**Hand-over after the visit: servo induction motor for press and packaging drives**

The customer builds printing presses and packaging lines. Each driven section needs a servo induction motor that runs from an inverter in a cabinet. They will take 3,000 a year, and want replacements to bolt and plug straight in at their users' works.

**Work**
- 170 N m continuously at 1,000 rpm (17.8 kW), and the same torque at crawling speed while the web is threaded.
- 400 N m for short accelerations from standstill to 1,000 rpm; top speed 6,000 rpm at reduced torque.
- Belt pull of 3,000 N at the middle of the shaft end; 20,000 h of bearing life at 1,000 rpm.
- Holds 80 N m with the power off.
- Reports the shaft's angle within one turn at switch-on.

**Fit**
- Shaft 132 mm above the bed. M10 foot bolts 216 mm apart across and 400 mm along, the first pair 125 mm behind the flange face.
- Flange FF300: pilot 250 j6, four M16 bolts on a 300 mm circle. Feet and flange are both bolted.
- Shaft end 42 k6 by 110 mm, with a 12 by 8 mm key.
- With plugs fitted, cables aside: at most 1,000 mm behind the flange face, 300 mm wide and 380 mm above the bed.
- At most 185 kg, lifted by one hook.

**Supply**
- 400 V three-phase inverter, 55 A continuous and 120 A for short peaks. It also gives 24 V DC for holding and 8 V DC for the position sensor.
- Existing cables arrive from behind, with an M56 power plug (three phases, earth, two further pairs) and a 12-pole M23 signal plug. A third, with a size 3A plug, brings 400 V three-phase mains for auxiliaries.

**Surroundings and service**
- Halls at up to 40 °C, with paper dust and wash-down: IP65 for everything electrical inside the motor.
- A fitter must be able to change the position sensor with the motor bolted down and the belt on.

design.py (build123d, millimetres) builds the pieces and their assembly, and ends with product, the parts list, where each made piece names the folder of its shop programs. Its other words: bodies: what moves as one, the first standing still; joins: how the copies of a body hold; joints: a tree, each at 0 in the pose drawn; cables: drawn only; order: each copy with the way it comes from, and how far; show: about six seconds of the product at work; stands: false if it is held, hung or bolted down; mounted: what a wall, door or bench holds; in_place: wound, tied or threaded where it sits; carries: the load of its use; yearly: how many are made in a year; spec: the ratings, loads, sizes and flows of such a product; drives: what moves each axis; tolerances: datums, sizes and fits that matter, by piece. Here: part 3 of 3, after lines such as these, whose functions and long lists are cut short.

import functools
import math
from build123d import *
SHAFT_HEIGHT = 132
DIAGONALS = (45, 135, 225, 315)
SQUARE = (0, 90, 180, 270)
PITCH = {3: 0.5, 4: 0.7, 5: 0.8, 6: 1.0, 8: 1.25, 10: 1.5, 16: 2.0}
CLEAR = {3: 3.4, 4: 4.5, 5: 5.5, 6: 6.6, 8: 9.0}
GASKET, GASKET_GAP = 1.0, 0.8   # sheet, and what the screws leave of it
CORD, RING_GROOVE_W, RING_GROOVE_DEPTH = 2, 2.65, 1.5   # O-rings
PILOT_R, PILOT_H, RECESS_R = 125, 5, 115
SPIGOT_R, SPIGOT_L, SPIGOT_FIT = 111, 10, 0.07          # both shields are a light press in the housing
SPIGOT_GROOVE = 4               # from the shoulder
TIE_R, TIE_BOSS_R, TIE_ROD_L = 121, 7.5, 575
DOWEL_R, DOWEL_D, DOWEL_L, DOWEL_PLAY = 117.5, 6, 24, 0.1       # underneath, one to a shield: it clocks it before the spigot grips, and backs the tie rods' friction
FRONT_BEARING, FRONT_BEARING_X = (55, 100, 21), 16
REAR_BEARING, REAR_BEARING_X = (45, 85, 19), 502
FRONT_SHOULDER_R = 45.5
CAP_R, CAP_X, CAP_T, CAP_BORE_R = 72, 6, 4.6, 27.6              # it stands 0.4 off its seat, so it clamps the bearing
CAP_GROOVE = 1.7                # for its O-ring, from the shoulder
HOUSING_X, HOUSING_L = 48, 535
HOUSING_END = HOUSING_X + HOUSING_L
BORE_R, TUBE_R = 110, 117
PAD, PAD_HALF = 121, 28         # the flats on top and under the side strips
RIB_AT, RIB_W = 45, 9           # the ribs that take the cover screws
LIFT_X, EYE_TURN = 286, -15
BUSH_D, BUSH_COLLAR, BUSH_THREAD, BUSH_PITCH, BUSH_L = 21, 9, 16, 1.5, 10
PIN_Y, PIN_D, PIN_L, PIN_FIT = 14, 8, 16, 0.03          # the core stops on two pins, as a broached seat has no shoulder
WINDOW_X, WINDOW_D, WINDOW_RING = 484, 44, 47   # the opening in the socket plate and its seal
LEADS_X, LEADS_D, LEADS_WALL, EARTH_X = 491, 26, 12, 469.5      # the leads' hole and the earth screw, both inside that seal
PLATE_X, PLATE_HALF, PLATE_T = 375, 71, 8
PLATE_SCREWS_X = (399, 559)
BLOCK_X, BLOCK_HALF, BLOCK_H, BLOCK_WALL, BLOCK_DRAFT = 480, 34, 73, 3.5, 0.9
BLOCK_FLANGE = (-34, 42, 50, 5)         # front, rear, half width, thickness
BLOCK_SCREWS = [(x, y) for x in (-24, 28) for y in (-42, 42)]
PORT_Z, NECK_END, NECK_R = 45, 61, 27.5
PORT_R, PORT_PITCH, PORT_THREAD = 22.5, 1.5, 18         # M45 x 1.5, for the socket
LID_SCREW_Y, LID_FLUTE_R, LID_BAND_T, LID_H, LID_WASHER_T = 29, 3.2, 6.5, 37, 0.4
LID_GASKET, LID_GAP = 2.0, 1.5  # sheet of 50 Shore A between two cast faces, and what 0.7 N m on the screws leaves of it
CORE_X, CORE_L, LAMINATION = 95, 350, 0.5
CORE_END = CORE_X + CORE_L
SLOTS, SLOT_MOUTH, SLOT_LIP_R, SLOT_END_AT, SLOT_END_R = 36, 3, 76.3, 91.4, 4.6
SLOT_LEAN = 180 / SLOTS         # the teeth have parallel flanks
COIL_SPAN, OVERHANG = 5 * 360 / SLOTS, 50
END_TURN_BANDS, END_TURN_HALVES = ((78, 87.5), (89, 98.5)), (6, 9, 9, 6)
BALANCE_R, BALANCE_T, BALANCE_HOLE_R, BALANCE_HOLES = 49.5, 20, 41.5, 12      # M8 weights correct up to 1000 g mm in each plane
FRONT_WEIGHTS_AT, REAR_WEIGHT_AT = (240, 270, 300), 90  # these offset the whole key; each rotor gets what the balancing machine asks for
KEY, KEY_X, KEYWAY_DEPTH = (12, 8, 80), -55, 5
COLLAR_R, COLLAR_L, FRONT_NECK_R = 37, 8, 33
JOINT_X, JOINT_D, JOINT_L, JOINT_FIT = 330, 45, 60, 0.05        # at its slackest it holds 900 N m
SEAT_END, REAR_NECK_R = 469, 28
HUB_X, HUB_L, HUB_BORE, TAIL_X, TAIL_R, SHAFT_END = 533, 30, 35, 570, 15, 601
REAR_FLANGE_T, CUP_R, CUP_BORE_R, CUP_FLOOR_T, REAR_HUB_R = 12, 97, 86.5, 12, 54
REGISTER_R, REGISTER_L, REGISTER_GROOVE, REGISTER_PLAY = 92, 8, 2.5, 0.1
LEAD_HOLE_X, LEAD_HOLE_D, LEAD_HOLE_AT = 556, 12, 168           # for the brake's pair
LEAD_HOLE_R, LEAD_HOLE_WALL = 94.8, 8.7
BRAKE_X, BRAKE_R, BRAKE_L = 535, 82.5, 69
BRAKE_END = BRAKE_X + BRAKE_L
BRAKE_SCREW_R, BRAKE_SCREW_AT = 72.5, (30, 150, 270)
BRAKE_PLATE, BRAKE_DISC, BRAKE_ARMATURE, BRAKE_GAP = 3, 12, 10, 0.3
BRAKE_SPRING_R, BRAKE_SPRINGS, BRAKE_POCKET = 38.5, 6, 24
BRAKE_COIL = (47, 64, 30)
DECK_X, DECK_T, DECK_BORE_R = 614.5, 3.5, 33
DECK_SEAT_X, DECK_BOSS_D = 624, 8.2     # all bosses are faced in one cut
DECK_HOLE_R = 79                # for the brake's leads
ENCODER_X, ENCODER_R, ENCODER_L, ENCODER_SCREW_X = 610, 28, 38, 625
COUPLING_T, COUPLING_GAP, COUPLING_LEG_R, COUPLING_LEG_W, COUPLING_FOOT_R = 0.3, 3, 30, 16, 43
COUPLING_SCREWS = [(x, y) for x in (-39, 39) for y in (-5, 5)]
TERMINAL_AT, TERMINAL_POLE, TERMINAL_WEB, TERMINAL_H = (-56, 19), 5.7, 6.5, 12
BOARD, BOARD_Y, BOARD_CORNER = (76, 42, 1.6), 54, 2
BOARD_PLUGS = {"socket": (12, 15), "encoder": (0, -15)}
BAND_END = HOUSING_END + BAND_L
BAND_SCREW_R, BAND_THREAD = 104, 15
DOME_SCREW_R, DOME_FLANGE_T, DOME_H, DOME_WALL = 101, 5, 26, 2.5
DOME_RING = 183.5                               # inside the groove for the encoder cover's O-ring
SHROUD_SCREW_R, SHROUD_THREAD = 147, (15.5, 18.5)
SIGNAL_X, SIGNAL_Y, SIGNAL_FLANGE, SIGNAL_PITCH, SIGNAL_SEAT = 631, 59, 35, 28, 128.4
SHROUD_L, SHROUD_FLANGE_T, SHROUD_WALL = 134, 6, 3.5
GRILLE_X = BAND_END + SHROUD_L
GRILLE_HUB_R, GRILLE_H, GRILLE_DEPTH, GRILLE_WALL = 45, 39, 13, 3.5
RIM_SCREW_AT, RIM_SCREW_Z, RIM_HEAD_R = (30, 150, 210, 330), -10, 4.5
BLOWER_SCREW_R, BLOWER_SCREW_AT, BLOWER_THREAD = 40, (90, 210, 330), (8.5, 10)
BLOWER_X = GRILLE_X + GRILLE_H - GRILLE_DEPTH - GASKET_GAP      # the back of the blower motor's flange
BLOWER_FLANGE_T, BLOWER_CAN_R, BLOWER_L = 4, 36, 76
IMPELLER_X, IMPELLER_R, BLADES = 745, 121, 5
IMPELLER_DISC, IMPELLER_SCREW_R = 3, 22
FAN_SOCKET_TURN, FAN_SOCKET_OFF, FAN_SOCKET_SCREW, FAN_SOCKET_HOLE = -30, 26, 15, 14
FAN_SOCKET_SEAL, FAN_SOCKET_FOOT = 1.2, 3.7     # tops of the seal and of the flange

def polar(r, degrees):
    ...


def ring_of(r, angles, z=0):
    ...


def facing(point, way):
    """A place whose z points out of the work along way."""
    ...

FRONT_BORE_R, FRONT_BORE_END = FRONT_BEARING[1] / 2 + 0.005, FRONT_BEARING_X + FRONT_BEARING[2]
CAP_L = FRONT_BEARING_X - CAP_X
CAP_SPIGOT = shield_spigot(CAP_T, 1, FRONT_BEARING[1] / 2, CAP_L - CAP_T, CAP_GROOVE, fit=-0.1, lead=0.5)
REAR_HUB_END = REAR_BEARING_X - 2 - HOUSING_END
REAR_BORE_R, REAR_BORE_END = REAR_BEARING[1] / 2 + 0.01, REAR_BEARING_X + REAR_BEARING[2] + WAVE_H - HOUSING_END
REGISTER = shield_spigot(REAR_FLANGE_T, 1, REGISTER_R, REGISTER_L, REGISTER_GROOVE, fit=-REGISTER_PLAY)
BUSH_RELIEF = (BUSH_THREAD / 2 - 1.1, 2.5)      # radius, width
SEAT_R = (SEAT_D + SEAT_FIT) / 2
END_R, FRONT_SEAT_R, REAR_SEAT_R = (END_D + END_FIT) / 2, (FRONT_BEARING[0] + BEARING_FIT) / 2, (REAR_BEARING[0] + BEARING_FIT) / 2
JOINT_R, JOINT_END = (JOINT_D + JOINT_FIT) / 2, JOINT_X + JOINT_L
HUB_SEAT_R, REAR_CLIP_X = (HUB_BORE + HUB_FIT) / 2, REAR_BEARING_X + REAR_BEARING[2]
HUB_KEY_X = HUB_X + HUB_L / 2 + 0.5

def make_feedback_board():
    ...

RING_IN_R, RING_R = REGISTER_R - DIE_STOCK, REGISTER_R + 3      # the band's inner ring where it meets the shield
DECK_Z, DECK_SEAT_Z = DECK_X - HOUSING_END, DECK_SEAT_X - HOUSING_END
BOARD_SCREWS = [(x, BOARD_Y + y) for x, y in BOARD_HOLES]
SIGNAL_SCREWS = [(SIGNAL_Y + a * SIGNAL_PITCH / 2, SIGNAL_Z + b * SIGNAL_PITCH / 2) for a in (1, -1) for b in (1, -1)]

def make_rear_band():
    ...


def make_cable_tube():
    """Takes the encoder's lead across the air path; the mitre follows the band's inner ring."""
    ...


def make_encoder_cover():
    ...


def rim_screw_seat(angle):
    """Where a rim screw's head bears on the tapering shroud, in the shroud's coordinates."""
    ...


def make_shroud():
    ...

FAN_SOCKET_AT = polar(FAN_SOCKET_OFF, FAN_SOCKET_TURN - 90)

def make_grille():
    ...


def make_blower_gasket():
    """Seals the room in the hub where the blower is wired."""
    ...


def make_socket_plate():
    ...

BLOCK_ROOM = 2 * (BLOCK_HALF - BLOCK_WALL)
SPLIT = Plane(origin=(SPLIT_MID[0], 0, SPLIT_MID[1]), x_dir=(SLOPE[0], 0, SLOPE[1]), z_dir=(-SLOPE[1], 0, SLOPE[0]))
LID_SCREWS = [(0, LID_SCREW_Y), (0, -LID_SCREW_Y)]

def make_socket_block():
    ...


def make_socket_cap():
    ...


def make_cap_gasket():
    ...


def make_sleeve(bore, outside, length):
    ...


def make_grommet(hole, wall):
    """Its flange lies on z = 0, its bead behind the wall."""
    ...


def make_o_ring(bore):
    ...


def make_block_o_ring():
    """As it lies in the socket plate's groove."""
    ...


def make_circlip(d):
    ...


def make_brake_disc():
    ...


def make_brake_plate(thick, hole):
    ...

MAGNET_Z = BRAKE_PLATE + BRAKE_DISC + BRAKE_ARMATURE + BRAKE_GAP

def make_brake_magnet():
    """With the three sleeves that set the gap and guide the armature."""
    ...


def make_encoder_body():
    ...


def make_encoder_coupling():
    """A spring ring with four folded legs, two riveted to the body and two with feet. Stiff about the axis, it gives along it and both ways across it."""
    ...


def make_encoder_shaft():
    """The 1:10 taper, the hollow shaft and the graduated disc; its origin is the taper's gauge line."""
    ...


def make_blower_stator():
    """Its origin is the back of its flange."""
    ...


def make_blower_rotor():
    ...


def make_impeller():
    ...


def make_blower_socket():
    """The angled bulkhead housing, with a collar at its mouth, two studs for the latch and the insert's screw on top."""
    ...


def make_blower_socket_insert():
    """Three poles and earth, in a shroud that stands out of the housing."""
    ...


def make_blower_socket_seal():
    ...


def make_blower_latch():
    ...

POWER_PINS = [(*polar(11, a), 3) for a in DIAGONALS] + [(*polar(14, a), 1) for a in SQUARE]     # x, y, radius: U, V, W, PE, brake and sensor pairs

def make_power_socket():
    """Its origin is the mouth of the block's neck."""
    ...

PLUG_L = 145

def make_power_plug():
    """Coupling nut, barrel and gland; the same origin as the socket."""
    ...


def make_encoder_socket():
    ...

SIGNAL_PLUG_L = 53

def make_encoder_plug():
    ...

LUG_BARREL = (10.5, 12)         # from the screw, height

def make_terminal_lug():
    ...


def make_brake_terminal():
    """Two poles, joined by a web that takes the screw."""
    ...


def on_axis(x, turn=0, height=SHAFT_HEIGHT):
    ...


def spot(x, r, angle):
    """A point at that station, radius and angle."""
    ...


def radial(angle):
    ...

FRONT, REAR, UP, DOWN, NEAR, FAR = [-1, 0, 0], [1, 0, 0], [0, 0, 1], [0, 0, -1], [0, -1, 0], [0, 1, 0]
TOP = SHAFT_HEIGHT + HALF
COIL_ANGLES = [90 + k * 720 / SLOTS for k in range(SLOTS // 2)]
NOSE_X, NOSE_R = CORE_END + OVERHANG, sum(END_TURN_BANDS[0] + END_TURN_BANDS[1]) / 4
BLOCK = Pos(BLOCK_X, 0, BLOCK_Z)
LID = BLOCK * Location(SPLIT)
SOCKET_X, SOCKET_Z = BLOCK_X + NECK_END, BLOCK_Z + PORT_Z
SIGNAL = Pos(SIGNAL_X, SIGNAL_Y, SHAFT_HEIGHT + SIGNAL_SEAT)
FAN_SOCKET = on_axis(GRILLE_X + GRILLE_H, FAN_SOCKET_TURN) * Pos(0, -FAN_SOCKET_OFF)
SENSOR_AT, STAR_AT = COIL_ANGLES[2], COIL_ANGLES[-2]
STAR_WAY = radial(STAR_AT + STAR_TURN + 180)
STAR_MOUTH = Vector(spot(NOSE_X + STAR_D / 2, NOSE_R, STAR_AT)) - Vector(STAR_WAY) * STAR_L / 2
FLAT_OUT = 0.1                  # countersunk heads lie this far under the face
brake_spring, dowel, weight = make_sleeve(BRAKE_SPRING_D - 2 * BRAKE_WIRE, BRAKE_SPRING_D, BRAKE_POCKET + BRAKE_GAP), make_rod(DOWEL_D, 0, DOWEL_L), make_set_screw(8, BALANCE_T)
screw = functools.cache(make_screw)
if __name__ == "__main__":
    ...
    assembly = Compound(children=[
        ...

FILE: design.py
        on_axis(HUB_X + HUB_L) * make_circlip(35),  # Hub circlip-1
        on_axis(BRAKE_X) * make_brake_plate(BRAKE_PLATE, CLEAR[8]),  # Brake friction plate-1
        on_axis(BRAKE_X + BRAKE_PLATE) * make_brake_disc(),  # Brake disc-1
        on_axis(BRAKE_X + BRAKE_PLATE + BRAKE_DISC) * make_brake_plate(BRAKE_ARMATURE, 13.1),  # Brake armature-1
        on_axis(BRAKE_X) * make_brake_magnet(),  # Brake magnet-1
        on_axis(BRAKE_X + MAGNET_Z + 1) * make_sleeve(2 * BRAKE_COIL[0], 2 * BRAKE_COIL[1], BRAKE_COIL[2]),  # Brake coil-1
        *[facing(spot(BRAKE_X + MAGNET_Z - BRAKE_GAP, BRAKE_SPRING_R, k * 360 / BRAKE_SPRINGS), REAR) * brake_spring for k in range(BRAKE_SPRINGS)],  # Brake spring
        *[facing(spot(BRAKE_END, BRAKE_SCREW_R, a), REAR) * screw("cap", 8, 80) for a in BRAKE_SCREW_AT],  # Brake screw
        on_axis(DECK_X + DECK_T) * Pos(*polar(DECK_HOLE_R, LEAD_HOLE_AT)) * make_grommet(LEAD_HOLE_D, DECK_T),  # Deck grommet-1
        on_axis(DECK_SEAT_X) * Pos(*TERMINAL_AT) * make_brake_terminal(),  # Brake terminal-1
        on_axis(DECK_SEAT_X + TERMINAL_WEB) * Pos(*TERMINAL_AT) * screw("pan", 3, 12),  # Terminal screw-1
        on_axis(ENCODER_X) * make_encoder_body(),  # Encoder body-1
        on_axis(ENCODER_X) * make_encoder_coupling(),  # Encoder coupling-1
        on_axis(SHAFT_END) * make_encoder_shaft(),  # Encoder shaft-1
        on_axis(ENCODER_SCREW_X) * screw("cap", 5, 50),  # Encoder screw-1
        *[on_axis(DECK_SEAT_X + COUPLING_T) * Pos(x, y) * screw("pan", 3, 8) for x, y in COUPLING_SCREWS],  # Coupling screw
        on_axis(DECK_SEAT_X) * Pos(0, BOARD_Y) * make_feedback_board(),  # Feedback board-1
        *[on_axis(DECK_SEAT_X + BOARD[2]) * Pos(x, y) * screw("pan", 3, 8) for x, y in BOARD_SCREWS],  # Board screw
        on_axis(HOUSING_END) * make_rear_band(),  # Rear band-1
        on_axis(HOUSING_END + REAR_FLANGE_T + REGISTER_GROOVE + RING_GROOVE_W / 2) * make_o_ring(2 * (REGISTER_R - RING_GROOVE_DEPTH)),  # Band O-ring-1
        *[facing(spot(BAND_END, BAND_SCREW_R, a), REAR) * screw("cap", 6, 70) for a in SQUARE],  # Band screw
        SIGNAL * Pos(0, 0, -0.3) * Rot(0, 0, 90) * make_cable_tube(),  # Cable tube-1
        SIGNAL * make_encoder_socket(),  # Encoder socket-1

        *[Pos(HOUSING_END + z, y, SHAFT_HEIGHT + SIGNAL_SEAT + 2.5) * screw("pan", 3, 8) for y, z in SIGNAL_SCREWS],  # Encoder socket screw
        SIGNAL * make_encoder_plug(),  # Encoder plug-1
        on_axis(BAND_END - RING_GROOVE_DEPTH / 2) * make_o_ring(DOME_RING),  # Cover O-ring-1
        on_axis(BAND_END) * make_encoder_cover(),  # Encoder cover-1
        *[facing(spot(BAND_END + DOME_FLANGE_T, DOME_SCREW_R, a), REAR) * screw("cap", 5, 16) for a in DIAGONALS],  # Encoder cover screw
        on_axis(BAND_END) * make_shroud(),  # Shroud-1
        *[facing(spot(BAND_END + SHROUD_FLANGE_T, SHROUD_SCREW_R, a), REAR) * screw("cap", 6, 16) for a in DIAGONALS],  # Shroud screw
        on_axis(GRILLE_X) * make_grille(),  # Grille-1
        *[facing(spot(GRILLE_X + RIM_SCREW_Z, rim_screw_seat(a)[0], a), radial(a)) * screw("button", 5, 12) for a in RIM_SCREW_AT],  # Rim screw
        on_axis(BLOWER_X + (GASKET_GAP - GASKET) / 2) * make_blower_gasket(),  # Blower gasket-1
        on_axis(BLOWER_X) * make_blower_stator(),  # Blower stator-1
        on_axis(BLOWER_X) * make_blower_rotor(),  # Blower rotor-1
        on_axis(IMPELLER_X) * make_impeller(),  # Impeller-1
        *[facing(spot(BLOWER_X - BLOWER_L - IMPELLER_DISC, IMPELLER_SCREW_R, a), FRONT) * make_sleeve(4.3, 9, 0.8) for a in BLOWER_SCREW_AT],  # Impeller washer
        *[facing(spot(BLOWER_X - BLOWER_L - IMPELLER_DISC - 0.8, IMPELLER_SCREW_R, a), FRONT) * screw("cap", 4, 8) for a in BLOWER_SCREW_AT],  # Impeller screw
        *[facing(spot(BLOWER_X - BLOWER_FLANGE_T, BLOWER_SCREW_R, a), FRONT) * screw("cap", 4, 12) for a in BLOWER_SCREW_AT],  # Blower screw
        FAN_SOCKET * make_blower_socket(),  # Blower socket-1
        FAN_SOCKET * make_blower_socket_insert(),  # Blower socket insert-1
        FAN_SOCKET * make_blower_socket_seal(),  # Blower socket seal-1
        FAN_SOCKET * make_blower_latch(),  # Blower socket latch-1
        *[FAN_SOCKET * Pos(way * FAN_SOCKET_SCREW, 0, FAN_SOCKET_FOOT) * screw("pan", 3, 8) for way in (1, -1)],  # Blower socket screw
        Pos(WINDOW_X, 0, SHAFT_HEIGHT + PAD - RING_GROOVE_DEPTH / 2) * make_o_ring(WINDOW_RING + 0.5),  # Window O-ring-1
        Pos(BLOCK_X, 0, TOP - PLATE_T) * make_socket_plate(),  # Socket plate-1
        *[Pos(x, y, TOP - FLAT_OUT) * screw("flat", 4, 16) for x in PLATE_SCREWS_X for y in (RIB_AT, -RIB_AT)],  # Socket plate screw
        Pos(LEADS_X, 0, SHAFT_HEIGHT + PAD) * make_grommet(LEADS_D, LEADS_WALL),  # Housing grommet-1
        Pos(EARTH_X, 0, SHAFT_HEIGHT + PAD) * make_terminal_lug(),  # Earth lug-1
        Pos(EARTH_X, 0, SHAFT_HEIGHT + PAD + 1) * make_sleeve(6.4, 12, 0.5),  # Earth washer-1
        Pos(EARTH_X, 0, SHAFT_HEIGHT + PAD + 1.5) * screw("cap", 6, 10),  # Earth screw-1
        BLOCK * Pos(0, 0, -RING_GROOVE_DEPTH / 2) * make_block_o_ring(),  # Block O-ring-1
        BLOCK * make_socket_block(),  # Socket block-1
        *[BLOCK * Pos(x, y, BLOCK_FLANGE[3] - FLAT_OUT) * screw("flat", 4, 12) for x, y in BLOCK_SCREWS],  # Socket block screw
        LID * Pos(0, 0, (LID_GAP - LID_GASKET) / 2) * make_cap_gasket(),  # Cap gasket-1
        LID * Pos(0, 0, LID_GAP) * make_socket_cap(),  # Socket cap-1
        *[LID * Pos(x, y, LID_GAP + LID_BAND_T) * make_sleeve(3.2, 6, LID_WASHER_T) for x, y in LID_SCREWS],  # Socket cap washer
        *[LID * Pos(x, y, LID_GAP + LID_BAND_T + LID_WASHER_T) * screw("button", 3, 16) for x, y in LID_SCREWS],  # Socket cap screw
        on_axis(SOCKET_X, height=SOCKET_Z) * make_power_socket(),  # Power socket-1
        on_axis(SOCKET_X, height=SOCKET_Z) * make_power_plug(),  # Power plug-1
    ])


def copies(name, count):
    return [f"{name}-{k + 1}" for k in range(count)]


def made(folder, material, finish, **more):
    return {"folder": folder, "material": material, "finish": finish, **more}


def bought(name, material, finish, grams, **more):
    return {"bought": name, "material": material, "finish": finish, "grams": grams, **more}


def thread(male, d, pitch, start, end):
    return {"male": male, "d": d, "pitch": pitch, "from": list(start), "to": list(end)}


def put(names, way, travel):
    return {"put": [names] if isinstance(names, str) else names, "from": list(way), "travel": travel}


def lead(d, finish, *points):
    """A cable on the frame, through (point, direction) pairs."""
    return {"d": d, "finish": finish, "through": [["frame", list(point), list(way)] for point, way in points]}


def groove_root(bore, z):
    return {"at": [0, bore - RING_GROOVE_DEPTH, z], "size": "js9"}


SPIGOT_OUT = SPIGOT_R + SPIGOT_FIT / 2
BLACK = "#17191e paint"
BRAKE = "spring-applied holding brake 80 N m, 24 V DC 60 W, 165 x 69"
ENCODER = "single-turn absolute encoder, 512 sine periods and 13 bit serial position (RS-485 data and clock), 5 V, 56 mm, 1:10 taper shaft, with its spring coupling"
FRONT_BALLS = "deep-groove ball bearing 6211-2RZ/C3, 55 x 100 x 21, with FKM seals and high-temperature polyurea grease"
REAR_BALLS = "deep-groove ball bearing 6209-2RZ/C3, 45 x 85 x 19, with FKM seals and high-temperature polyurea grease"
BLOWER = "external-rotor fan motor 400 V three-phase 150 W, 2700 rpm, 72 mm"
FAN_PLUG = "angled bulkhead socket size 3A, 3 + PE, 400 V 10 A, with latch and seal"
BRAKE_PARTS = ["Brake friction plate-1", "Brake disc-1", "Brake armature-1", "Brake magnet-1", "Brake coil-1", *copies("Brake spring", BRAKE_SPRINGS)]
LINERS, WEDGES, COILS = copies("Slot liner", SLOTS), copies("Slot wedge", SLOTS), copies("Stator coil", SLOTS // 2)
ROTOR_CORE = ["Rotor pack-1", *copies("Rotor lamination", 2)]
SEPARATORS, LACINGS, WEIGHTS = copies("Phase separator", 2), copies("Lacing tape", 2), copies("Balance weight", len(FRONT_WEIGHTS_AT) + 1)
BUSH_THREADS = [thread(True, BUSH_THREAD, BUSH_PITCH, (0, 0, -BUSH_RELIEF[1]), (0, 0, -BUSH_L))]
LID_WAY = list(SPLIT.z_dir)


def coil_slots(k):
    """The numbers of the two slots that coil k lies in."""
    return [round((COIL_ANGLES[k] + way * COIL_SPAN / 2 - SLOT_LEAN) * SLOTS / 360) % SLOTS for way in (1, -1)]


def power_pin(k):
    x, y, _ = POWER_PINS[k]
    return [SOCKET_X - 27, x, SOCKET_Z + y]


def through_grommet(x, y):
    return [([LEADS_X + x, y, SHAFT_HEIGHT + r], DOWN) for r in (PAD + 3, BORE_R - 2)]


def board_plug(name):
    x, y = BOARD_PLUGS[name]
    return [DECK_SEAT_X + BOARD[2], x, SHAFT_HEIGHT + BOARD_Y + y]


def terminal_entry(side, pole):
    return [DECK_SEAT_X + TERMINAL_H, TERMINAL_AT[0] + 3 * side, SHAFT_HEIGHT + TERMINAL_AT[1] + pole * TERMINAL_POLE]


def coil_end(k, side):
    """The outer (1) or inner (-1) end of coil k's wire."""
    return spot(NOSE_X, NOSE_R + 5 * side, COIL_ANGLES[k] + 4 * side)


def coil_exit(k):
    """The current passes neighbouring coils in opposite senses, which gives six poles."""
    return -1 if k % 2 else 1


def coil_link(k):
    """Joins coil k to the next one of its phase, end to end or start to start, behind the end winding."""
    a, x, side = COIL_ANGLES[k], NOSE_X + 7 + 3.5 * (k % 3), coil_exit(k)
    return lead(3, SLEEVING, (coil_end(k, side), REAR), *[(spot(x, NOSE_R + 1.6 * side, a + step), radial(a + step + 90)) for step in (14, 46)], (coil_end(k + 3, side), FRONT))


def star_lead(k):
    """From the last coil of a phase, over the links, into the star point's sleeve."""
    start, turn = Vector(coil_end(k, coil_exit(k))), STAR_MOUTH - Vector(STAR_WAY) * 9 + Vector(REAR) * 7
    across = Vector(0, turn.Y - start.Y, turn.Z - start.Z)
    return lead(3, SLEEVING, (start, REAR), (start + across / 3 + Vector(REAR) * 24, across), (turn, FRONT), (STAR_MOUTH, STAR_WAY))


def brake_pair(pin, pole, colour):
    """From the socket through three grommets to the terminal on the deck, and from there back to the brake."""
    at, gap = LEAD_HOLE_AT - 0.8 * pole, (BRAKE_R + CUP_BORE_R) / 2
    return [lead(1.8, colour, (power_pin(pin), FRONT), *through_grommet(9.2, 1.2 * pole), (spot(LEADS_X + 24, 103, 93 - 2 * pole), [1, -1, 0]), (spot(LEADS_X + 36 - 2 * pole, 103, 130), radial(220)),
                 (spot(LEAD_HOLE_X - 12, 103, at - 2), REAR), (spot(LEAD_HOLE_X - 1.5, LEAD_HOLE_R, at), [0.35, *polar(-1, at)]), (spot(LEAD_HOLE_X + 2, CUP_BORE_R - 0.5, at), [0.9, *polar(-1, at)]),
                 (spot(LEAD_HOLE_X + 9, gap - 0.7, at), REAR), (spot(BRAKE_END, gap, at), REAR), *[(spot(x, DECK_HOLE_R + 1.2, at), REAR) for x in (DECK_X - 1, DECK_SEAT_X)],
                 (spot(DECK_SEAT_X + 30, 66, at - 3 * pole - 2), radial(at + 180)), (terminal_entry(1, pole), FRONT)),
            lead(1.8, colour, *[(spot(x, DECK_HOLE_R - 1.2, at), REAR) for x in (BRAKE_END, DECK_SEAT_X)], (spot(DECK_SEAT_X + 23, 69, at - 3 * pole - 2), radial(at + 180)), (terminal_entry(-1, pole), FRONT))]


SLEEVING, NOSE_TOP = "#d9c9a0 plastic", END_TURN_BANDS[1][1]
CABLES = [
    *[lead(4.5, "black rubber", (power_pin(pin), FRONT), *through_grommet(-4, 6.5 * way), (spot(NOSE_X - 6, NOSE_TOP, COIL_ANGLES[-way] + 2 * way), [0, 0.5 * way, -1])) for pin, way in ((0, 1), (1, -1))],
    lead(4.5, "black rubber", (power_pin(2), FRONT), *through_grommet(5.8, -4.5), (spot(NOSE_X + 20, NOSE_R + 4, COIL_ANGLES[0]), DOWN), (coil_end(0, -1), FRONT)),
    lead(4.5, "#b5c22a plastic", (power_pin(3), FRONT), ([EARTH_X, LUG_BARREL[0], SHAFT_HEIGHT + PAD + LUG_BARREL[1]], DOWN)),
    *[coil_link(k) for k in range(-1, SLOTS // 2 - 4)],
    *[star_lead(k) for k in (-4, -3, -2)],
    *brake_pair(4, 1, "red plastic"), *brake_pair(6, -1, "blue plastic"),
    *[lead(1.5, "white plastic", (power_pin(pin), FRONT), *through_grommet(x, -2), (spot(LEADS_X + x, 103, 101), radial(191)), (spot(NOSE_X + x, 103, SENSOR_AT - 8), radial(SENSOR_AT + 82)),
           (spot(NOSE_X + 2, NOSE_R + 7, SENSOR_AT), [0, *polar(-1, SENSOR_AT)])) for pin, x in ((5, 0), (7, 1.8))],
    lead(4.5, "grey plastic", (spot(ENCODER_X + ENCODER_L, 16, 90), REAR), (spot(ENCODER_X + ENCODER_L + 13, 28, 90), UP), (board_plug("encoder"), FRONT)),
    lead(5, "grey plastic", (board_plug("socket"), REAR), ([SIGNAL_X + 15, 24, SHAFT_HEIGHT + 59], [0, 1, -0.8]), ([SIGNAL_X + 7, 46, SHAFT_HEIGHT + 49], [-0.6, 1, 0]),
         ([SIGNAL_X, SIGNAL_Y, SHAFT_HEIGHT + 66], UP), ([SIGNAL_X, SIGNAL_Y, SHAFT_HEIGHT + SIGNAL_SEAT - 7], UP)),
    *[lead(1.8, colour, *[([x, FAN_SOCKET_AT[0] + y, SHAFT_HEIGHT + FAN_SOCKET_AT[1] + z], FRONT) for x in (GRILLE_X + GRILLE_H + FAN_SOCKET_SEAL, BLOWER_X)])
      for (y, z, _), colour in zip(ring_of(4, SQUARE), ("black rubber", "blue plastic", "brown plastic", "#b5c22a plastic"))],
    lead(24, "#b06a3a rubber", ([SOCKET_X + PLUG_L, 0, SOCKET_Z], REAR), ([779, -50, 290], [1, -1.1, -0.5]), ([806, -150, 220], [-0.4, -1, -1]),
         ([731, -215, 86], [-0.3, -0.6, -1]), ([735, -275, 13], [0.1, -1, -0.6])),
    lead(10, "#9a5a36 rubber", ([SIGNAL_X, SIGNAL_Y, SHAFT_HEIGHT + SIGNAL_SEAT + SIGNAL_PLUG_L], UP), ([667, 35, 345], [1, -0.8, 0]), ([759, -58, 298], [0.6, -1, -0.9]),
         ([788, -165, 147], [-0.2, -0.55, -1]), ([743, -240, 23], [-0.4, -0.7, -0.9])),
]

product = {
    "name": "Servo induction motor, frame 130, 17.8 kW, with holding brake, encoder and blower",
    "yearly": 3000,
    "pieces": {
        "Housing": made("housing", "aluminium 6063-T6", BLACK, threads=[thread(False, BUSH_THREAD, BUSH_PITCH, (*polar(PAD, a), LIFT_X - HOUSING_X), (*polar(BORE_R, a), LIFT_X - HOUSING_X)) for a in SQUARE[:3]]),
        "Front shield": made("front_shield", "cast iron", BLACK),
        "Rear shield": made("rear_shield", "cast iron", "dark grey paint"),
        "Bearing cap": made("bearing_cap", "mild steel S235", "zinc steel"),
        "Lifting bush": made("lifting_bush", "free-cutting steel 11SMnPb30", "blackened steel", threads=BUSH_THREADS),
        "Eye bush": made("eye_bush", "free-cutting steel 11SMnPb30", "blackened steel", threads=BUSH_THREADS),
        "Upper cover": made("upper_cover", "steel DC01", BLACK),
        "Lower cover": made("lower_cover", "steel DC01", BLACK),
        "Rating plate": made("rating_plate", "aluminium 1050-H14", "#4a4d52 paint"),
        "Stator lamination": made("stator_lamination", "electrical steel M400-50A", "steel"),
        "Rotor lamination": made("rotor_lamination", "electrical steel M400-50A", "steel"),
        "Slot liner": made("slot_liner", "PET", "white plastic", flexible=True),
        "Slot wedge": made("slot_wedge", "PET", "#d9c9a0 plastic", flexible=True),
        "Phase separator": made("phase_separator", "PET", "white plastic", flexible=True),
        "Rotor cage": made("rotor_cage", "aluminium A380", "aluminium"),
        "Drive shaft": made("drive_shaft", "steel C45", "steel"),
        "Rear shaft": made("rear_shaft", "steel C45", "steel"),
        "Balance ring": made("balance_ring", "steel C45", "steel"),
        "Feedback board": made("feedback_board", "FR4", "green plastic"),
        "Rear band": made("rear_band", "aluminium A380", BLACK),
        "Cable tube": made("cable_tube", "aluminium 6063-T6", "aluminium"),
        "Encoder cover": made("encoder_cover", "aluminium A380", "aluminium"),
        "Shroud": made("shroud", "aluminium A380", BLACK),
        "Grille": made("grille", "aluminium A380", "aluminium"),
        "Blower gasket": made("blower_gasket", "rubber NBR", "black rubber"),
        "Socket plate": made("socket_plate", "aluminium 6061-T6", BLACK),
        "Socket block": made("socket_block", "aluminium A380", "#23272e paint", threads=[thread(False, 2 * PORT_R, PORT_PITCH, (NECK_END, 0, PORT_Z), (BLOCK_ROOM / 2, 0, PORT_Z))]),
        "Socket cap": made("socket_cap", "aluminium A380", "#23272e paint"),
        "Cap gasket": made("cap_gasket", "rubber NBR", "black rubber"),
        # The sheets between the end laminations come from the stamping works as interlocked packs.
        "Stator pack": bought("stator lamination pack 220.3 js7/150 x 349, 36 slots, 698 sheets M400-50A", "electrical steel M400-50A", "steel", 39500),
        "Rotor pack": bought("rotor lamination pack 149/65 x 349, 33 skewed slots, 698 sheets M400-50A", "electrical steel M400-50A", "steel", 28400),
        "Stator coil": bought("enamelled copper wire 1.18 mm, class 180: 9 turns of 6 in hand, 400 V 44 A winding", "copper", "copper", 530),
        "Lacing tape": bought("woven polyester lacing tape 12 x 0.2, class 155", "PET", "white plastic", 2, flexible=True),
        "Temperature sensor": bought("temperature sensor KTY84-130 in its sleeve", "PET", "white plastic", 0.4),
        "Star point sleeve": bought("insulated crimp sleeve 25 mm2, class 155", "copper", "yellow plastic", 8),
        "Front bearing inner ring": bought(FRONT_BALLS, "bearing steel 100Cr6", "steel", 330),
        "Front bearing outer ring": bought(FRONT_BALLS, "bearing steel 100Cr6", "steel", 290),
        "Rear bearing inner ring": bought(REAR_BALLS, "bearing steel 100Cr6", "steel", 220),
        "Rear bearing outer ring": bought(REAR_BALLS, "bearing steel 100Cr6", "steel", 200),
        "Front circlip": bought("circlip DIN 471 55 x 2", "spring steel", "blackened steel", 11, flexible=True),
        "Rear circlip": bought("circlip DIN 471 45 x 1.75", "spring steel", "blackened steel", 7, flexible=True),
        "Hub circlip": bought("circlip DIN 471 35 x 1.5", "spring steel", "blackened steel", 4, flexible=True),
        "Wave spring": bought("bearing preload wave spring 85 x 74 x 0.8, free height 6, 400 N", "spring steel", "blackened steel", 8, flexible=True),
        "Shaft key": bought("parallel key DIN 6885 A 12 x 8 x 80", "steel C45", "steel", 58),
        "Brake key": bought("parallel key DIN 6885 A 10 x 8 x 25", "steel C45", "steel", 14),
        "Brake hub": bought("splined brake hub, bore 35 with keyway", "steel C45", "steel", 310),
        "Brake magnet": bought(BRAKE, "mild steel S235", "zinc steel", 4300),
        "Brake coil": bought(BRAKE, "copper", "copper", 900),
        "Brake armature": bought(BRAKE, "mild steel S235", "blackened steel", 1380),
        "Brake friction plate": bought(BRAKE, "mild steel S235", "steel", 420),
        "Brake disc": bought(BRAKE, "aluminium 6061-T6", "#6b5a48 paint", 260),  # a carrier with bonded linings
        "Brake spring": bought(BRAKE, "spring steel", "blackened steel", 11),
        "Encoder body": bought(ENCODER, "aluminium 6061-T6", "aluminium", 200),
        "Encoder coupling": bought(ENCODER, "stainless spring steel 301", "stainless steel", 6),
        "Encoder shaft": bought(ENCODER, "stainless steel 303", "stainless steel", 40),
        "Blower stator": bought(BLOWER, "aluminium A380", "aluminium", 950),
        "Blower rotor": bought(BLOWER, "mild steel S235", "black paint", 650,
                               threads=[thread(False, 4, PITCH[4], p, (*p[:2], 4 - BLOWER_L)) for p in ring_of(IMPELLER_SCREW_R, BLOWER_SCREW_AT, -BLOWER_L)]),
        "Impeller": bought("axial fan impeller 242 mm, 5 blades, 350 m3/h, hub 72 with three screw holes", "PA6-GF30", "black plastic", 170),
        "Blower socket": bought(FAN_PLUG, "zinc", "#5b5a52 paint", 45),
        "Blower socket insert": bought(FAN_PLUG, "PC V0", "#5f583f plastic", 12),
        "Blower socket seal": bought(FAN_PLUG, "rubber NBR", "black rubber", 1),
        "Blower socket latch": bought(FAN_PLUG, "steel DC01", "steel", 10),
        "Power socket": bought("circular power socket M56, screw-in M45 x 1.5 with seal, 3 + PE + 4 poles, PE bonded to its shell, 630 V 100 A, IP67", "brass C360", "nickel", 330,
                               threads=[thread(True, 56, 2, (0, 0, 3), (0, 0, 24)), thread(True, 2 * PORT_R, PORT_PITCH, (0, 0, 0), (0, 0, -PORT_THREAD))]),
        "Power plug": bought("circular power plug M56, 3 + PE + 4 poles, 630 V 100 A, with cable gland and clamp", "brass C360", "nickel", 950, threads=[thread(False, 56, 2, (0, 0, 3), (0, 0, 24))]),
        "Encoder socket": bought("flange socket M23, 12 poles, for the 8 V DC encoder supply and signals, with seal, IP67", "zinc", "black paint", 40, threads=[thread(True, 23, 1, (0, 0, 3.5), (0, 0, 17))]),
        "Encoder plug": bought("signal plug M23, 12 poles, with cable clamp", "PA6-GF30", "dark grey plastic", 70, threads=[thread(False, 23, 1, (0, 0, 3.5), (0, 0, 17))]),
        "Earth lug": bought("ring terminal M6 for 6 mm2, angled 90 degrees", "copper", "tin", 3),
        "Brake terminal": bought("push-in terminal block, 2 poles, 1.5 mm2, 250 V 16 A", "PA6 V0", "grey plastic", 4),
        "Housing grommet": bought("silicone grommet, hole 26, bore 22", "silicone", "black rubber", 3),
        "Shield grommet": bought("silicone grommet, hole 12, bore 8", "silicone", "black rubber", 1),
        "Deck grommet": bought("rubber grommet, hole 12, bore 8, wall 3.5", "rubber NBR", "black rubber", 1),
        # The radial O-rings and the encoder cover's are drawn as they sit, stretched 2 per cent on their grooves.
        "Shield O-ring": bought("O-ring 215 x 2, NBR 70", "rubber NBR", "black rubber", 2.7),
        "Band O-ring": bought("O-ring 177 x 2, NBR 70", "rubber NBR", "black rubber", 2.2),
        "Cap O-ring": bought("O-ring 95 x 2, FKM 75", "rubber FKM", "black rubber", 1.8),
        "Cover O-ring": bought("O-ring 180 x 2, NBR 70", "rubber NBR", "black rubber", 2.2),
        "Block O-ring": bought("O-ring 80 x 2, NBR 70", "rubber NBR", "black rubber", 1),
        "Socket cap washer": bought("serrated lock washer DIN 6798 A 3.2 x 6 x 0.4", "spring steel", "blackened steel", 0.06),
        "Eye bolt": bought("eye bolt DIN 580 M10", "mild steel S235", "black paint", 110, threads=[thread(True, 10, PITCH[10], (0, 0, 0), (0, 0, -17))]),
        # Screws, nuts, weights, core pins, bushes and their plugs go in with a locking sealant that is not drawn; those that carry the earth bond go in dry
        "Core pin": {"bought": f"ISO2338 {PIN_D}x{PIN_L}"},
        "Shield dowel": {"bought": f"ISO2338 {DOWEL_D}x{DOWEL_L}"},
        "Bush plug": {"bought": "ISO4026 M10x10", "finish": "blackened steel"},
        # The tie rods are of class 8.8 and their nuts of class 8, tightened to 15 N m, which leaves room for the housing to grow when it is hot.
        "Tie rod": {"bought": f"ROD M8x{TIE_ROD_L}"},
        "Tie rod washer": {"bought": "ISO7089 M8"},
        "Tie rod nut": {"bought": "ISO4032 M8"},
        "Window O-ring": {"bought": "ORING 47.5x2", "material": "rubber NBR"},
        "Balance weight": {"bought": f"ISO4026 M8x{BALANCE_T}"},
        "Bearing cap screw": {"bought": "ISO10642 M5x16", "finish": "blackened steel"},
        "Cover screw": {"bought": "ISO7380 M4x10", "finish": "dark grey paint"},
        "Brake screw": {"bought": "ISO4762 M8x80"},
        "Coupling screw": {"bought": "ISO7045 M3x8"},
        "Terminal screw": {"bought": "ISO7045 M3x12"},
        "Encoder screw": {"bought": "ISO4762 M5x50"},
        "Board screw": {"bought": "ISO7045 M3x8"},
        "Band screw": {"bought": "ISO4762 M6x70"},
        "Encoder socket screw": {"bought": "ISO7045 M3x8", "finish": "blackened steel"},
        "Encoder cover screw": {"bought": "ISO4762 M5x16"},
        "Shroud screw": {"bought": "ISO4762 M6x16", "finish": "blackened steel"},
        "Rim screw": {"bought": "ISO7380 M5x12", "finish": "zinc steel"},
        "Blower screw": {"bought": "ISO4762 M4x12"},
        "Impeller screw": {"bought": "ISO4762 M4x8"},
        "Impeller washer": {"bought": "ISO7089 M4"},
        "Blower socket screw": {"bought": "ISO7045 M3x8"},
        "Socket plate screw": {"bought": "ISO10642 M4x16", "finish": "blackened steel"},
        "Earth screw": {"bought": "ISO4762 M6x10"},
        "Earth washer": {"bought": "DIN137 M6"},
        "Socket block screw": {"bought": "ISO10642 M4x12", "finish": "blackened steel"},
        "Socket cap screw": {"bought": "ISO7380 M3x16", "finish": "blackened steel"},
    },
    "bodies": {
        "frame": ["Housing-1"],
        "rotor": ["Drive shaft-1", "Rear shaft-1", "Shaft key-1", *ROTOR_CORE, "Rotor cage-1", *copies("Balance ring", 2), *WEIGHTS,
                  "Front bearing inner ring-1", "Front circlip-1", "Rear bearing inner ring-1", "Rear circlip-1", "Brake key-1", "Brake hub-1", "Hub circlip-1", "Brake disc-1",
                  "Encoder shaft-1", "Encoder screw-1"],
        "fan": ["Blower rotor-1", "Impeller-1", *copies("Impeller washer", 3), *copies("Impeller screw", 3)],
    },
    "joins": [
        # Housing, rear shaft, rotor core and balance rings are shrunk on hot, not pressed cold
        ["Stator pack-1", "Housing-1", "press"], *[[name, "Housing-1", "press"] for name in [*copies("Core pin", 2), "Front shield-1", "Rear shield-1"]],
        ["Shield dowel-1", "Front shield-1", "press"], ["Shield dowel-2", "Rear shield-1", "press"],
        # The impregnating resin bonds sheets, liners, coils, wedges, separators and sensor.
        *[[name, "Stator pack-1", "glue"] for name in copies("Stator lamination", 2) + LINERS], *[[wedge, liner, "glue"] for wedge, liner in zip(WEDGES, LINERS)],
        *[[name, LINERS[slot], "glue"] for k, name in enumerate(COILS) for slot in coil_slots(k)],
        ["Temperature sensor-1", COILS[2], "glue"], ["Star point sleeve-1", COILS[-2], "glue"],
        *[[name, COILS[0], "glue"] for name in SEPARATORS], *[[name, COILS[0], "tie"] for name in LACINGS],
        ["Rear shaft-1", "Drive shaft-1", "press"], ["Rotor pack-1", "Drive shaft-1", "press"], ["Rotor pack-1", "Rear shaft-1", "press"],
        *[["Rotor cage-1", name, "overmould"] for name in ROTOR_CORE],
        ["Balance ring-1", "Drive shaft-1", "press"], ["Balance ring-2", "Rear shaft-1", "press"],
        ["Front bearing inner ring-1", "Drive shaft-1", "press"], ["Rear bearing inner ring-1", "Rear shaft-1", "press"], ["Brake hub-1", "Rear shaft-1", "press"],
        ["Shaft key-1", "Drive shaft-1", "press"], ["Housing grommet-1", "Housing-1", "snap"], ["Shield grommet-1", "Rear shield-1", "snap"], ["Deck grommet-1", "Rear band-1", "snap"],
        ["Cable tube-1", "Rear band-1", "glue"], ["Rating plate-1", "Upper cover-1", "glue"],
    ],
    "joints": [
        {"name": "shaft", "type": "hinge", "on": "frame", "moves": "rotor", "at": [FRONT_BEARING_X + FRONT_BEARING[2] / 2, 0, SHAFT_HEIGHT], "axis": REAR},
        {"name": "blower", "type": "hinge", "on": "frame", "moves": "fan", "at": [BLOWER_X - BLOWER_L / 2, 0, SHAFT_HEIGHT], "axis": REAR},
    ],
    "drives": [
        # All eighteen coils drive the cage, by induction. The brake only holds, with 80 N m; it is drawn applied, and 24 V lifts its armature before the shaft turns
        {"joint": "shaft", "by": ["Stator coil-1", "Rotor cage-1"], "rated": 170, "peak": 400, "speed": 6000, "brake": True},  # 1000 rpm at rated torque; 6000 rpm with a weakened field
        {"joint": "blower", "by": ["Blower stator-1", "Blower rotor-1"], "rated": 0.35, "peak": 0.7, "speed": 16200},
    ],
    # Supplies, all from the inverter's cabinet, which also holds the fuses and the stop circuit:
    #   motor    400 V three-phase, 44 A rated, 105 A peak: power plug, pins U, V, W; six coils in series to a phase, in star
    #   earth    PE pin to its own screw on a bare spot of the housing, and through the socket's shell and bare thread to the block; the cap by serrated washers on bare seats
    #   brake    24 V DC, 2.5 A, from the inverter's brake output: power plug, red and blue pair through the rear shield, terminal on the deck
    #   sensor   2 mA from the inverter's temperature input: power plug, white pair to the end winding
    #   encoder  8 V DC, 0.15 A: encoder plug, cable tube, feedback board (5 V, buffers, data memory), encoder; sine, cosine, and data and clock for the absolute angle
    #   blower   400 V three-phase, 0.3 A, from its own protective switch: blower socket, four leads in the grille's hub
    # Phase and earth leads are 6 mm2. All leads between the power socket and the winding or the brake have silicone insulation of class 180.
    "cables": CABLES,
    "order": [
        {"put": ["Housing-1"]},
        put("Eye bush-1", UP, 25), put("Lifting bush-1", FAR, 25), put("Lifting bush-2", NEAR, 25), put("Bush plug-1", FAR, 20), put("Bush plug-2", NEAR, 20), put(copies("Core pin", 2), UP, 30),
        {"group": "stator", "steps": [
            {"put": ["Stator pack-1"]}, put("Stator lamination-1", FRONT, 20), put("Stator lamination-2", REAR, 20),
            # Liners and wedges are pushed straight through their slots from one end
            {"put": LINERS, "in_place": "threaded"}, {"put": COILS, "in_place": "wound"}, {"put": WEDGES, "in_place": "threaded"},
            {"put": SEPARATORS, "in_place": "threaded"}, {"put": LACINGS, "in_place": "wound"},
            put(["Temperature sensor-1", "Star point sleeve-1"], REAR, 20)]},
        put("@stator", FRONT, 480), put("Housing grommet-1", UP, 20),
        {"group": "rotor", "steps": [
            {"put": ["Drive shaft-1"]}, put("Rear shaft-1", REAR, JOINT_L + 10), put("Balance ring-1", REAR, 540),
            {"group": "cast rotor", "steps": [{"put": ["Rotor pack-1"]}, put("Rotor lamination-1", FRONT, 20), put("Rotor lamination-2", REAR, 20),
                                              put("Rotor cage-1", REAR, 400)]},  # not slid in but cast in place, shot through the core from this end
            put("@cast rotor", REAR, 540), put("Balance ring-2", REAR, 170), put(WEIGHTS[:-1], FRONT, 25), put(WEIGHTS[-1], REAR, 25),
            put(["Rear bearing inner ring-1", "Rear bearing outer ring-1"], REAR, 110), put("Rear circlip-1", REAR, 90), put("Brake key-1", UP, 15),
            {"group": "front shield", "steps": [{"put": ["Front shield-1"]}, put(["Front bearing inner ring-1", "Front bearing outer ring-1"], FRONT, 50), put("Shield O-ring-1", REAR, 15), put("Shield dowel-1", REAR, 25)]},
            put("@front shield", FRONT, 180), put("Front circlip-1", FRONT, 135),
            {"group": "cap", "steps": [{"put": ["Bearing cap-1"]}, put("Cap O-ring-1", REAR, 10)]}, put("@cap", FRONT, 135), put(copies("Bearing cap screw", 3), FRONT, 30)]},
        put("@rotor", FRONT, 580), put(copies("Tie rod", 4), REAR, 580), put("Wave spring-1", REAR, 90),
        {"group": "rear shield", "steps": [{"put": ["Rear shield-1"]}, put("Shield O-ring-2", FRONT, 90), put("Band O-ring-1", REAR, 15), put("Shield dowel-2", FRONT, 25), put("Shield grommet-1", radial(LEAD_HOLE_AT), 15)]},
        put("@rear shield", REAR, 120), put(copies("Tie rod washer", 4), REAR, 20), put(copies("Tie rod nut", 4), REAR, 20),
        put("Brake hub-1", REAR, 80), put("Hub circlip-1", REAR, 50), put(BRAKE_PARTS, REAR, 80), put(copies("Brake screw", 3), REAR, 90),
        {"group": "band", "steps": [{"put": ["Rear band-1"]}, put("Cable tube-1", UP, 80), put("Encoder socket-1", UP, 20), put(copies("Encoder socket screw", 4), UP, 25),
                                    put("Deck grommet-1", REAR, 40), put("Brake terminal-1", REAR, 35), put("Terminal screw-1", REAR, 40)]},
        put("@band", REAR, 80), put(copies("Band screw", 4), REAR, 80),
        put(["Encoder body-1", "Encoder coupling-1", "Encoder shaft-1"], REAR, 70), put("Encoder screw-1", REAR, 80), put(copies("Coupling screw", 4), REAR, 40),
        put("Feedback board-1", REAR, 40), put(copies("Board screw", 4), REAR, 40),
        put("Cover O-ring-1", REAR, 15), put("Encoder cover-1", REAR, 20), put(copies("Encoder cover screw", 4), REAR, 35),
        put("Window O-ring-1", UP, 15), put("Socket plate-1", UP, 20), put(copies("Socket plate screw", 4), UP, 25), put("Earth lug-1", UP, 15), put("Earth washer-1", UP, 15), put("Earth screw-1", UP, 25),
        put("Block O-ring-1", UP, 15),
        {"group": "socket", "steps": [{"put": ["Socket block-1"]}, put("Power socket-1", REAR, 35)]},
        put("@socket", UP, 20), put(copies("Socket block screw", 4), UP, 80), put("Cap gasket-1", LID_WAY, 20), put("Socket cap-1", LID_WAY, 20),
        put(copies("Socket cap washer", 2), LID_WAY, 30), put(copies("Socket cap screw", 2), LID_WAY, 45),
        put("Upper cover-1", UP, 190), put("Lower cover-1", NEAR, 20), put("Lower cover-2", FAR, 20),
        put(copies("Cover screw", 12)[:6], NEAR, 20), put(copies("Cover screw", 12)[6:], FAR, 20),
        {"group": "blower", "steps": [
            {"put": ["Grille-1"]}, put("Blower gasket-1", FRONT, 50), put(["Blower stator-1", "Blower rotor-1"], FRONT, 60), put(copies("Blower screw", 3), FRONT, 85), put("Impeller-1", FRONT, 50),
            put(copies("Impeller washer", 3), FRONT, 15), put(copies("Impeller screw", 3), FRONT, 20),
            put(["Blower socket-1", "Blower socket insert-1", "Blower socket seal-1", "Blower socket latch-1"], REAR, 20), put(copies("Blower socket screw", 2), REAR, 45), put("Shroud-1", FRONT, 70),
            *[put(f"Rim screw-{k + 1}", radial(a), 20) for k, a in enumerate(RIM_SCREW_AT)]]},
        put("@blower", REAR, 50), put(copies("Shroud screw", 4), REAR, 25),
        put("Eye bolt-1", UP, 25), put("Shaft key-1", UP, 15), put("Rating plate-1", radial(135), 15),
        put("Encoder plug-1", UP, 25), put("Power plug-1", REAR, 30),
    ],
    "show": [
        {"move": {"blower": 720}, "seconds": 1, "steady": True},
        {"move": {"blower": 2520, "shaft": 720}, "seconds": 2.5, "steady": True},
        {"move": {"blower": 3600, "shaft": 270}, "seconds": 1.5, "steady": True},
        {"move": {"blower": 4320, "shaft": 360}, "seconds": 1, "steady": True},
    ],
    "tolerances": {
        # The pilot's j6 and the bearing bores' H6 and G6 are given as even bands about the sizes drawn
        # The lengths from the front bearing to the encoder add up to 0.2 as a rule and 0.5 at worst, which its coupling takes.
        "Front shield": {"general": "ISO 2768-mK", "datums": [[0, PILOT_R + 3, 0], [0, PILOT_R, -2]],
                         "features": [{"at": [0, PILOT_R, -2], "size": "js6"}, {"at": [0, FRONT_BORE_R, FRONT_BEARING_X + 10], "size": "JS6", "position": 0.03, "ra": 0.8},
                                      {"at": [0, SPIGOT_OUT, HOUSING_X + 2], "size": "js6", "position": 0.03}, groove_root(SPIGOT_R, HOUSING_X + SPIGOT_GROOVE + 1),
                                      {"at": [0, TUBE_R - 2, HOUSING_X], "place": 0.05}, {"at": [0, FRONT_SHOULDER_R + 2, FRONT_BORE_END], "place": 0.05}]},

        "Bearing cap": {"general": "ISO 2768-fK", "datums": [[0, FRONT_SHOULDER_R + 2, CAP_L], [0, CAP_SPIGOT[0][0], CAP_T + 1]],
                        "features": [{"at": [0, CAP_SPIGOT[0][0], CAP_T + 1], "size": "js8"}, {"at": [0, CAP_BORE_R, 0.6], "size": "H9", "position": 0.05},
                                     groove_root(FRONT_BEARING[1] / 2, CAP_T + CAP_GROOVE + 1)]},
        "Rear shield": {"general": "ISO 2768-mK", "datums": [[0, TUBE_R - 3, 0], [0, SPIGOT_OUT, -2]],
                        "features": [{"at": [0, SPIGOT_OUT, -2], "size": "js6"}, {"at": [0, REAR_BORE_R, REAR_HUB_END + 10], "size": "JS6", "position": 0.03, "ra": 0.8},
                                     {"at": [0, REGISTER[0][0], REAR_FLANGE_T + 1], "size": "js7", "position": 0.06},
                                     groove_root(SPIGOT_R, -SPIGOT_GROOVE - 1), groove_root(REGISTER_R, REAR_FLANGE_T + REGISTER_GROOVE + 1),
                                     {"at": [0, REGISTER_R + 4, REAR_FLANGE_T], "place": 0.05}, {"at": [0, REAR_BORE_R - 3, REAR_BORE_END], "place": 0.1}]},
        "Housing": {"general": "ISO 2768-mK", "datums": [[0, TUBE_R - 2, 0], [0, BORE_R, 100]],
                    "features": [{"at": [0, BORE_R, 100], "size": "JS7"}, *[{"at": [0, SPIGOT_R, z], "size": "JS7", "position": 0.04} for z in (5, HOUSING_L - 5)],
                                 {"at": [0, TUBE_R - 2, HOUSING_L], "place": 0.1}]},
        "Rear band": {"general": "ISO 2768-mK", "datums": [[0, RING_R - 1, REAR_FLANGE_T], [0, REGISTER_R, REAR_FLANGE_T + 4]],
                      "features": [{"at": [0, REGISTER_R, REAR_FLANGE_T + 4], "size": "H8"}, {"at": [COUPLING_SCREWS[0][0], 0, DECK_SEAT_Z], "place": 0.08}]},
        # Spigot and socket are each ground in one holding with their length's bearing seat. Shaft end k6, bearing seats k5.
        "Drive shaft": {"general": "ISO 2768-mK", "datums": [[0, FRONT_NECK_R - 2, FRONT_BORE_END], [0, FRONT_SEAT_R, FRONT_BEARING_X + 10]],
                        "features": [{"at": [0, FRONT_SEAT_R, FRONT_BEARING_X + 10], "size": [-0.008, 0.005], "ra": 0.4},
                                     {"at": [0, -END_R, KEY_X], "size": [-0.008, 0.008], "position": 0.02, "ra": 0.8},
                                     {"at": [0, SEAT_R, CORE_X + 100], "size": "js6", "position": 0.015},
                                     {"at": [0, JOINT_R, JOINT_X + JOINT_L / 2], "size": "js6", "position": 0.02}, {"at": [0, JOINT_R + 5, JOINT_X], "place": 0.1}]},
        "Rear shaft": {"general": "ISO 2768-mK", "datums": [[0, JOINT_R + 5, 0], [0, REAR_SEAT_R, REAR_BEARING_X + 10 - JOINT_X]],
                       "features": [{"at": [0, REAR_SEAT_R, REAR_BEARING_X + 10 - JOINT_X], "size": [-0.008, 0.003], "ra": 0.4},
                                    {"at": [0, JOINT_D / 2, JOINT_L / 2], "size": "JS6", "position": 0.015},
                                    {"at": [0, SEAT_R, CORE_END - JOINT_X], "size": "js6", "position": 0.015}, {"at": [0, -HUB_SEAT_R, HUB_KEY_X - JOINT_X], "size": "js6", "position": 0.02},
                                    {"at": [0, REAR_NECK_R - 3, REAR_BEARING_X - JOINT_X], "place": 0.1}, {"at": [0, TAIL_R - 3, SHAFT_END - JOINT_X], "place": 0.05}]},
    },
    "stands": False, "mounted": ["Housing-1", "Front shield-1"],    # IM B35: bolted to its machine by the feet and the flange
    "carries": [{"on": ["Drive shaft-1"], "newtons": 3000}],
    "spec": {
        "grams": 166000,
        "volts": 400, "watts": 17800, "ip": 65, "rpm": 6000,
        "mates": [["Front shield-1", "PCD 300"]],
        "loads": [{"joint": "shaft", "newton_metres": 400}, {"on": "Eye bolt-1", "newtons": 1650, "way": UP}],
    },
}
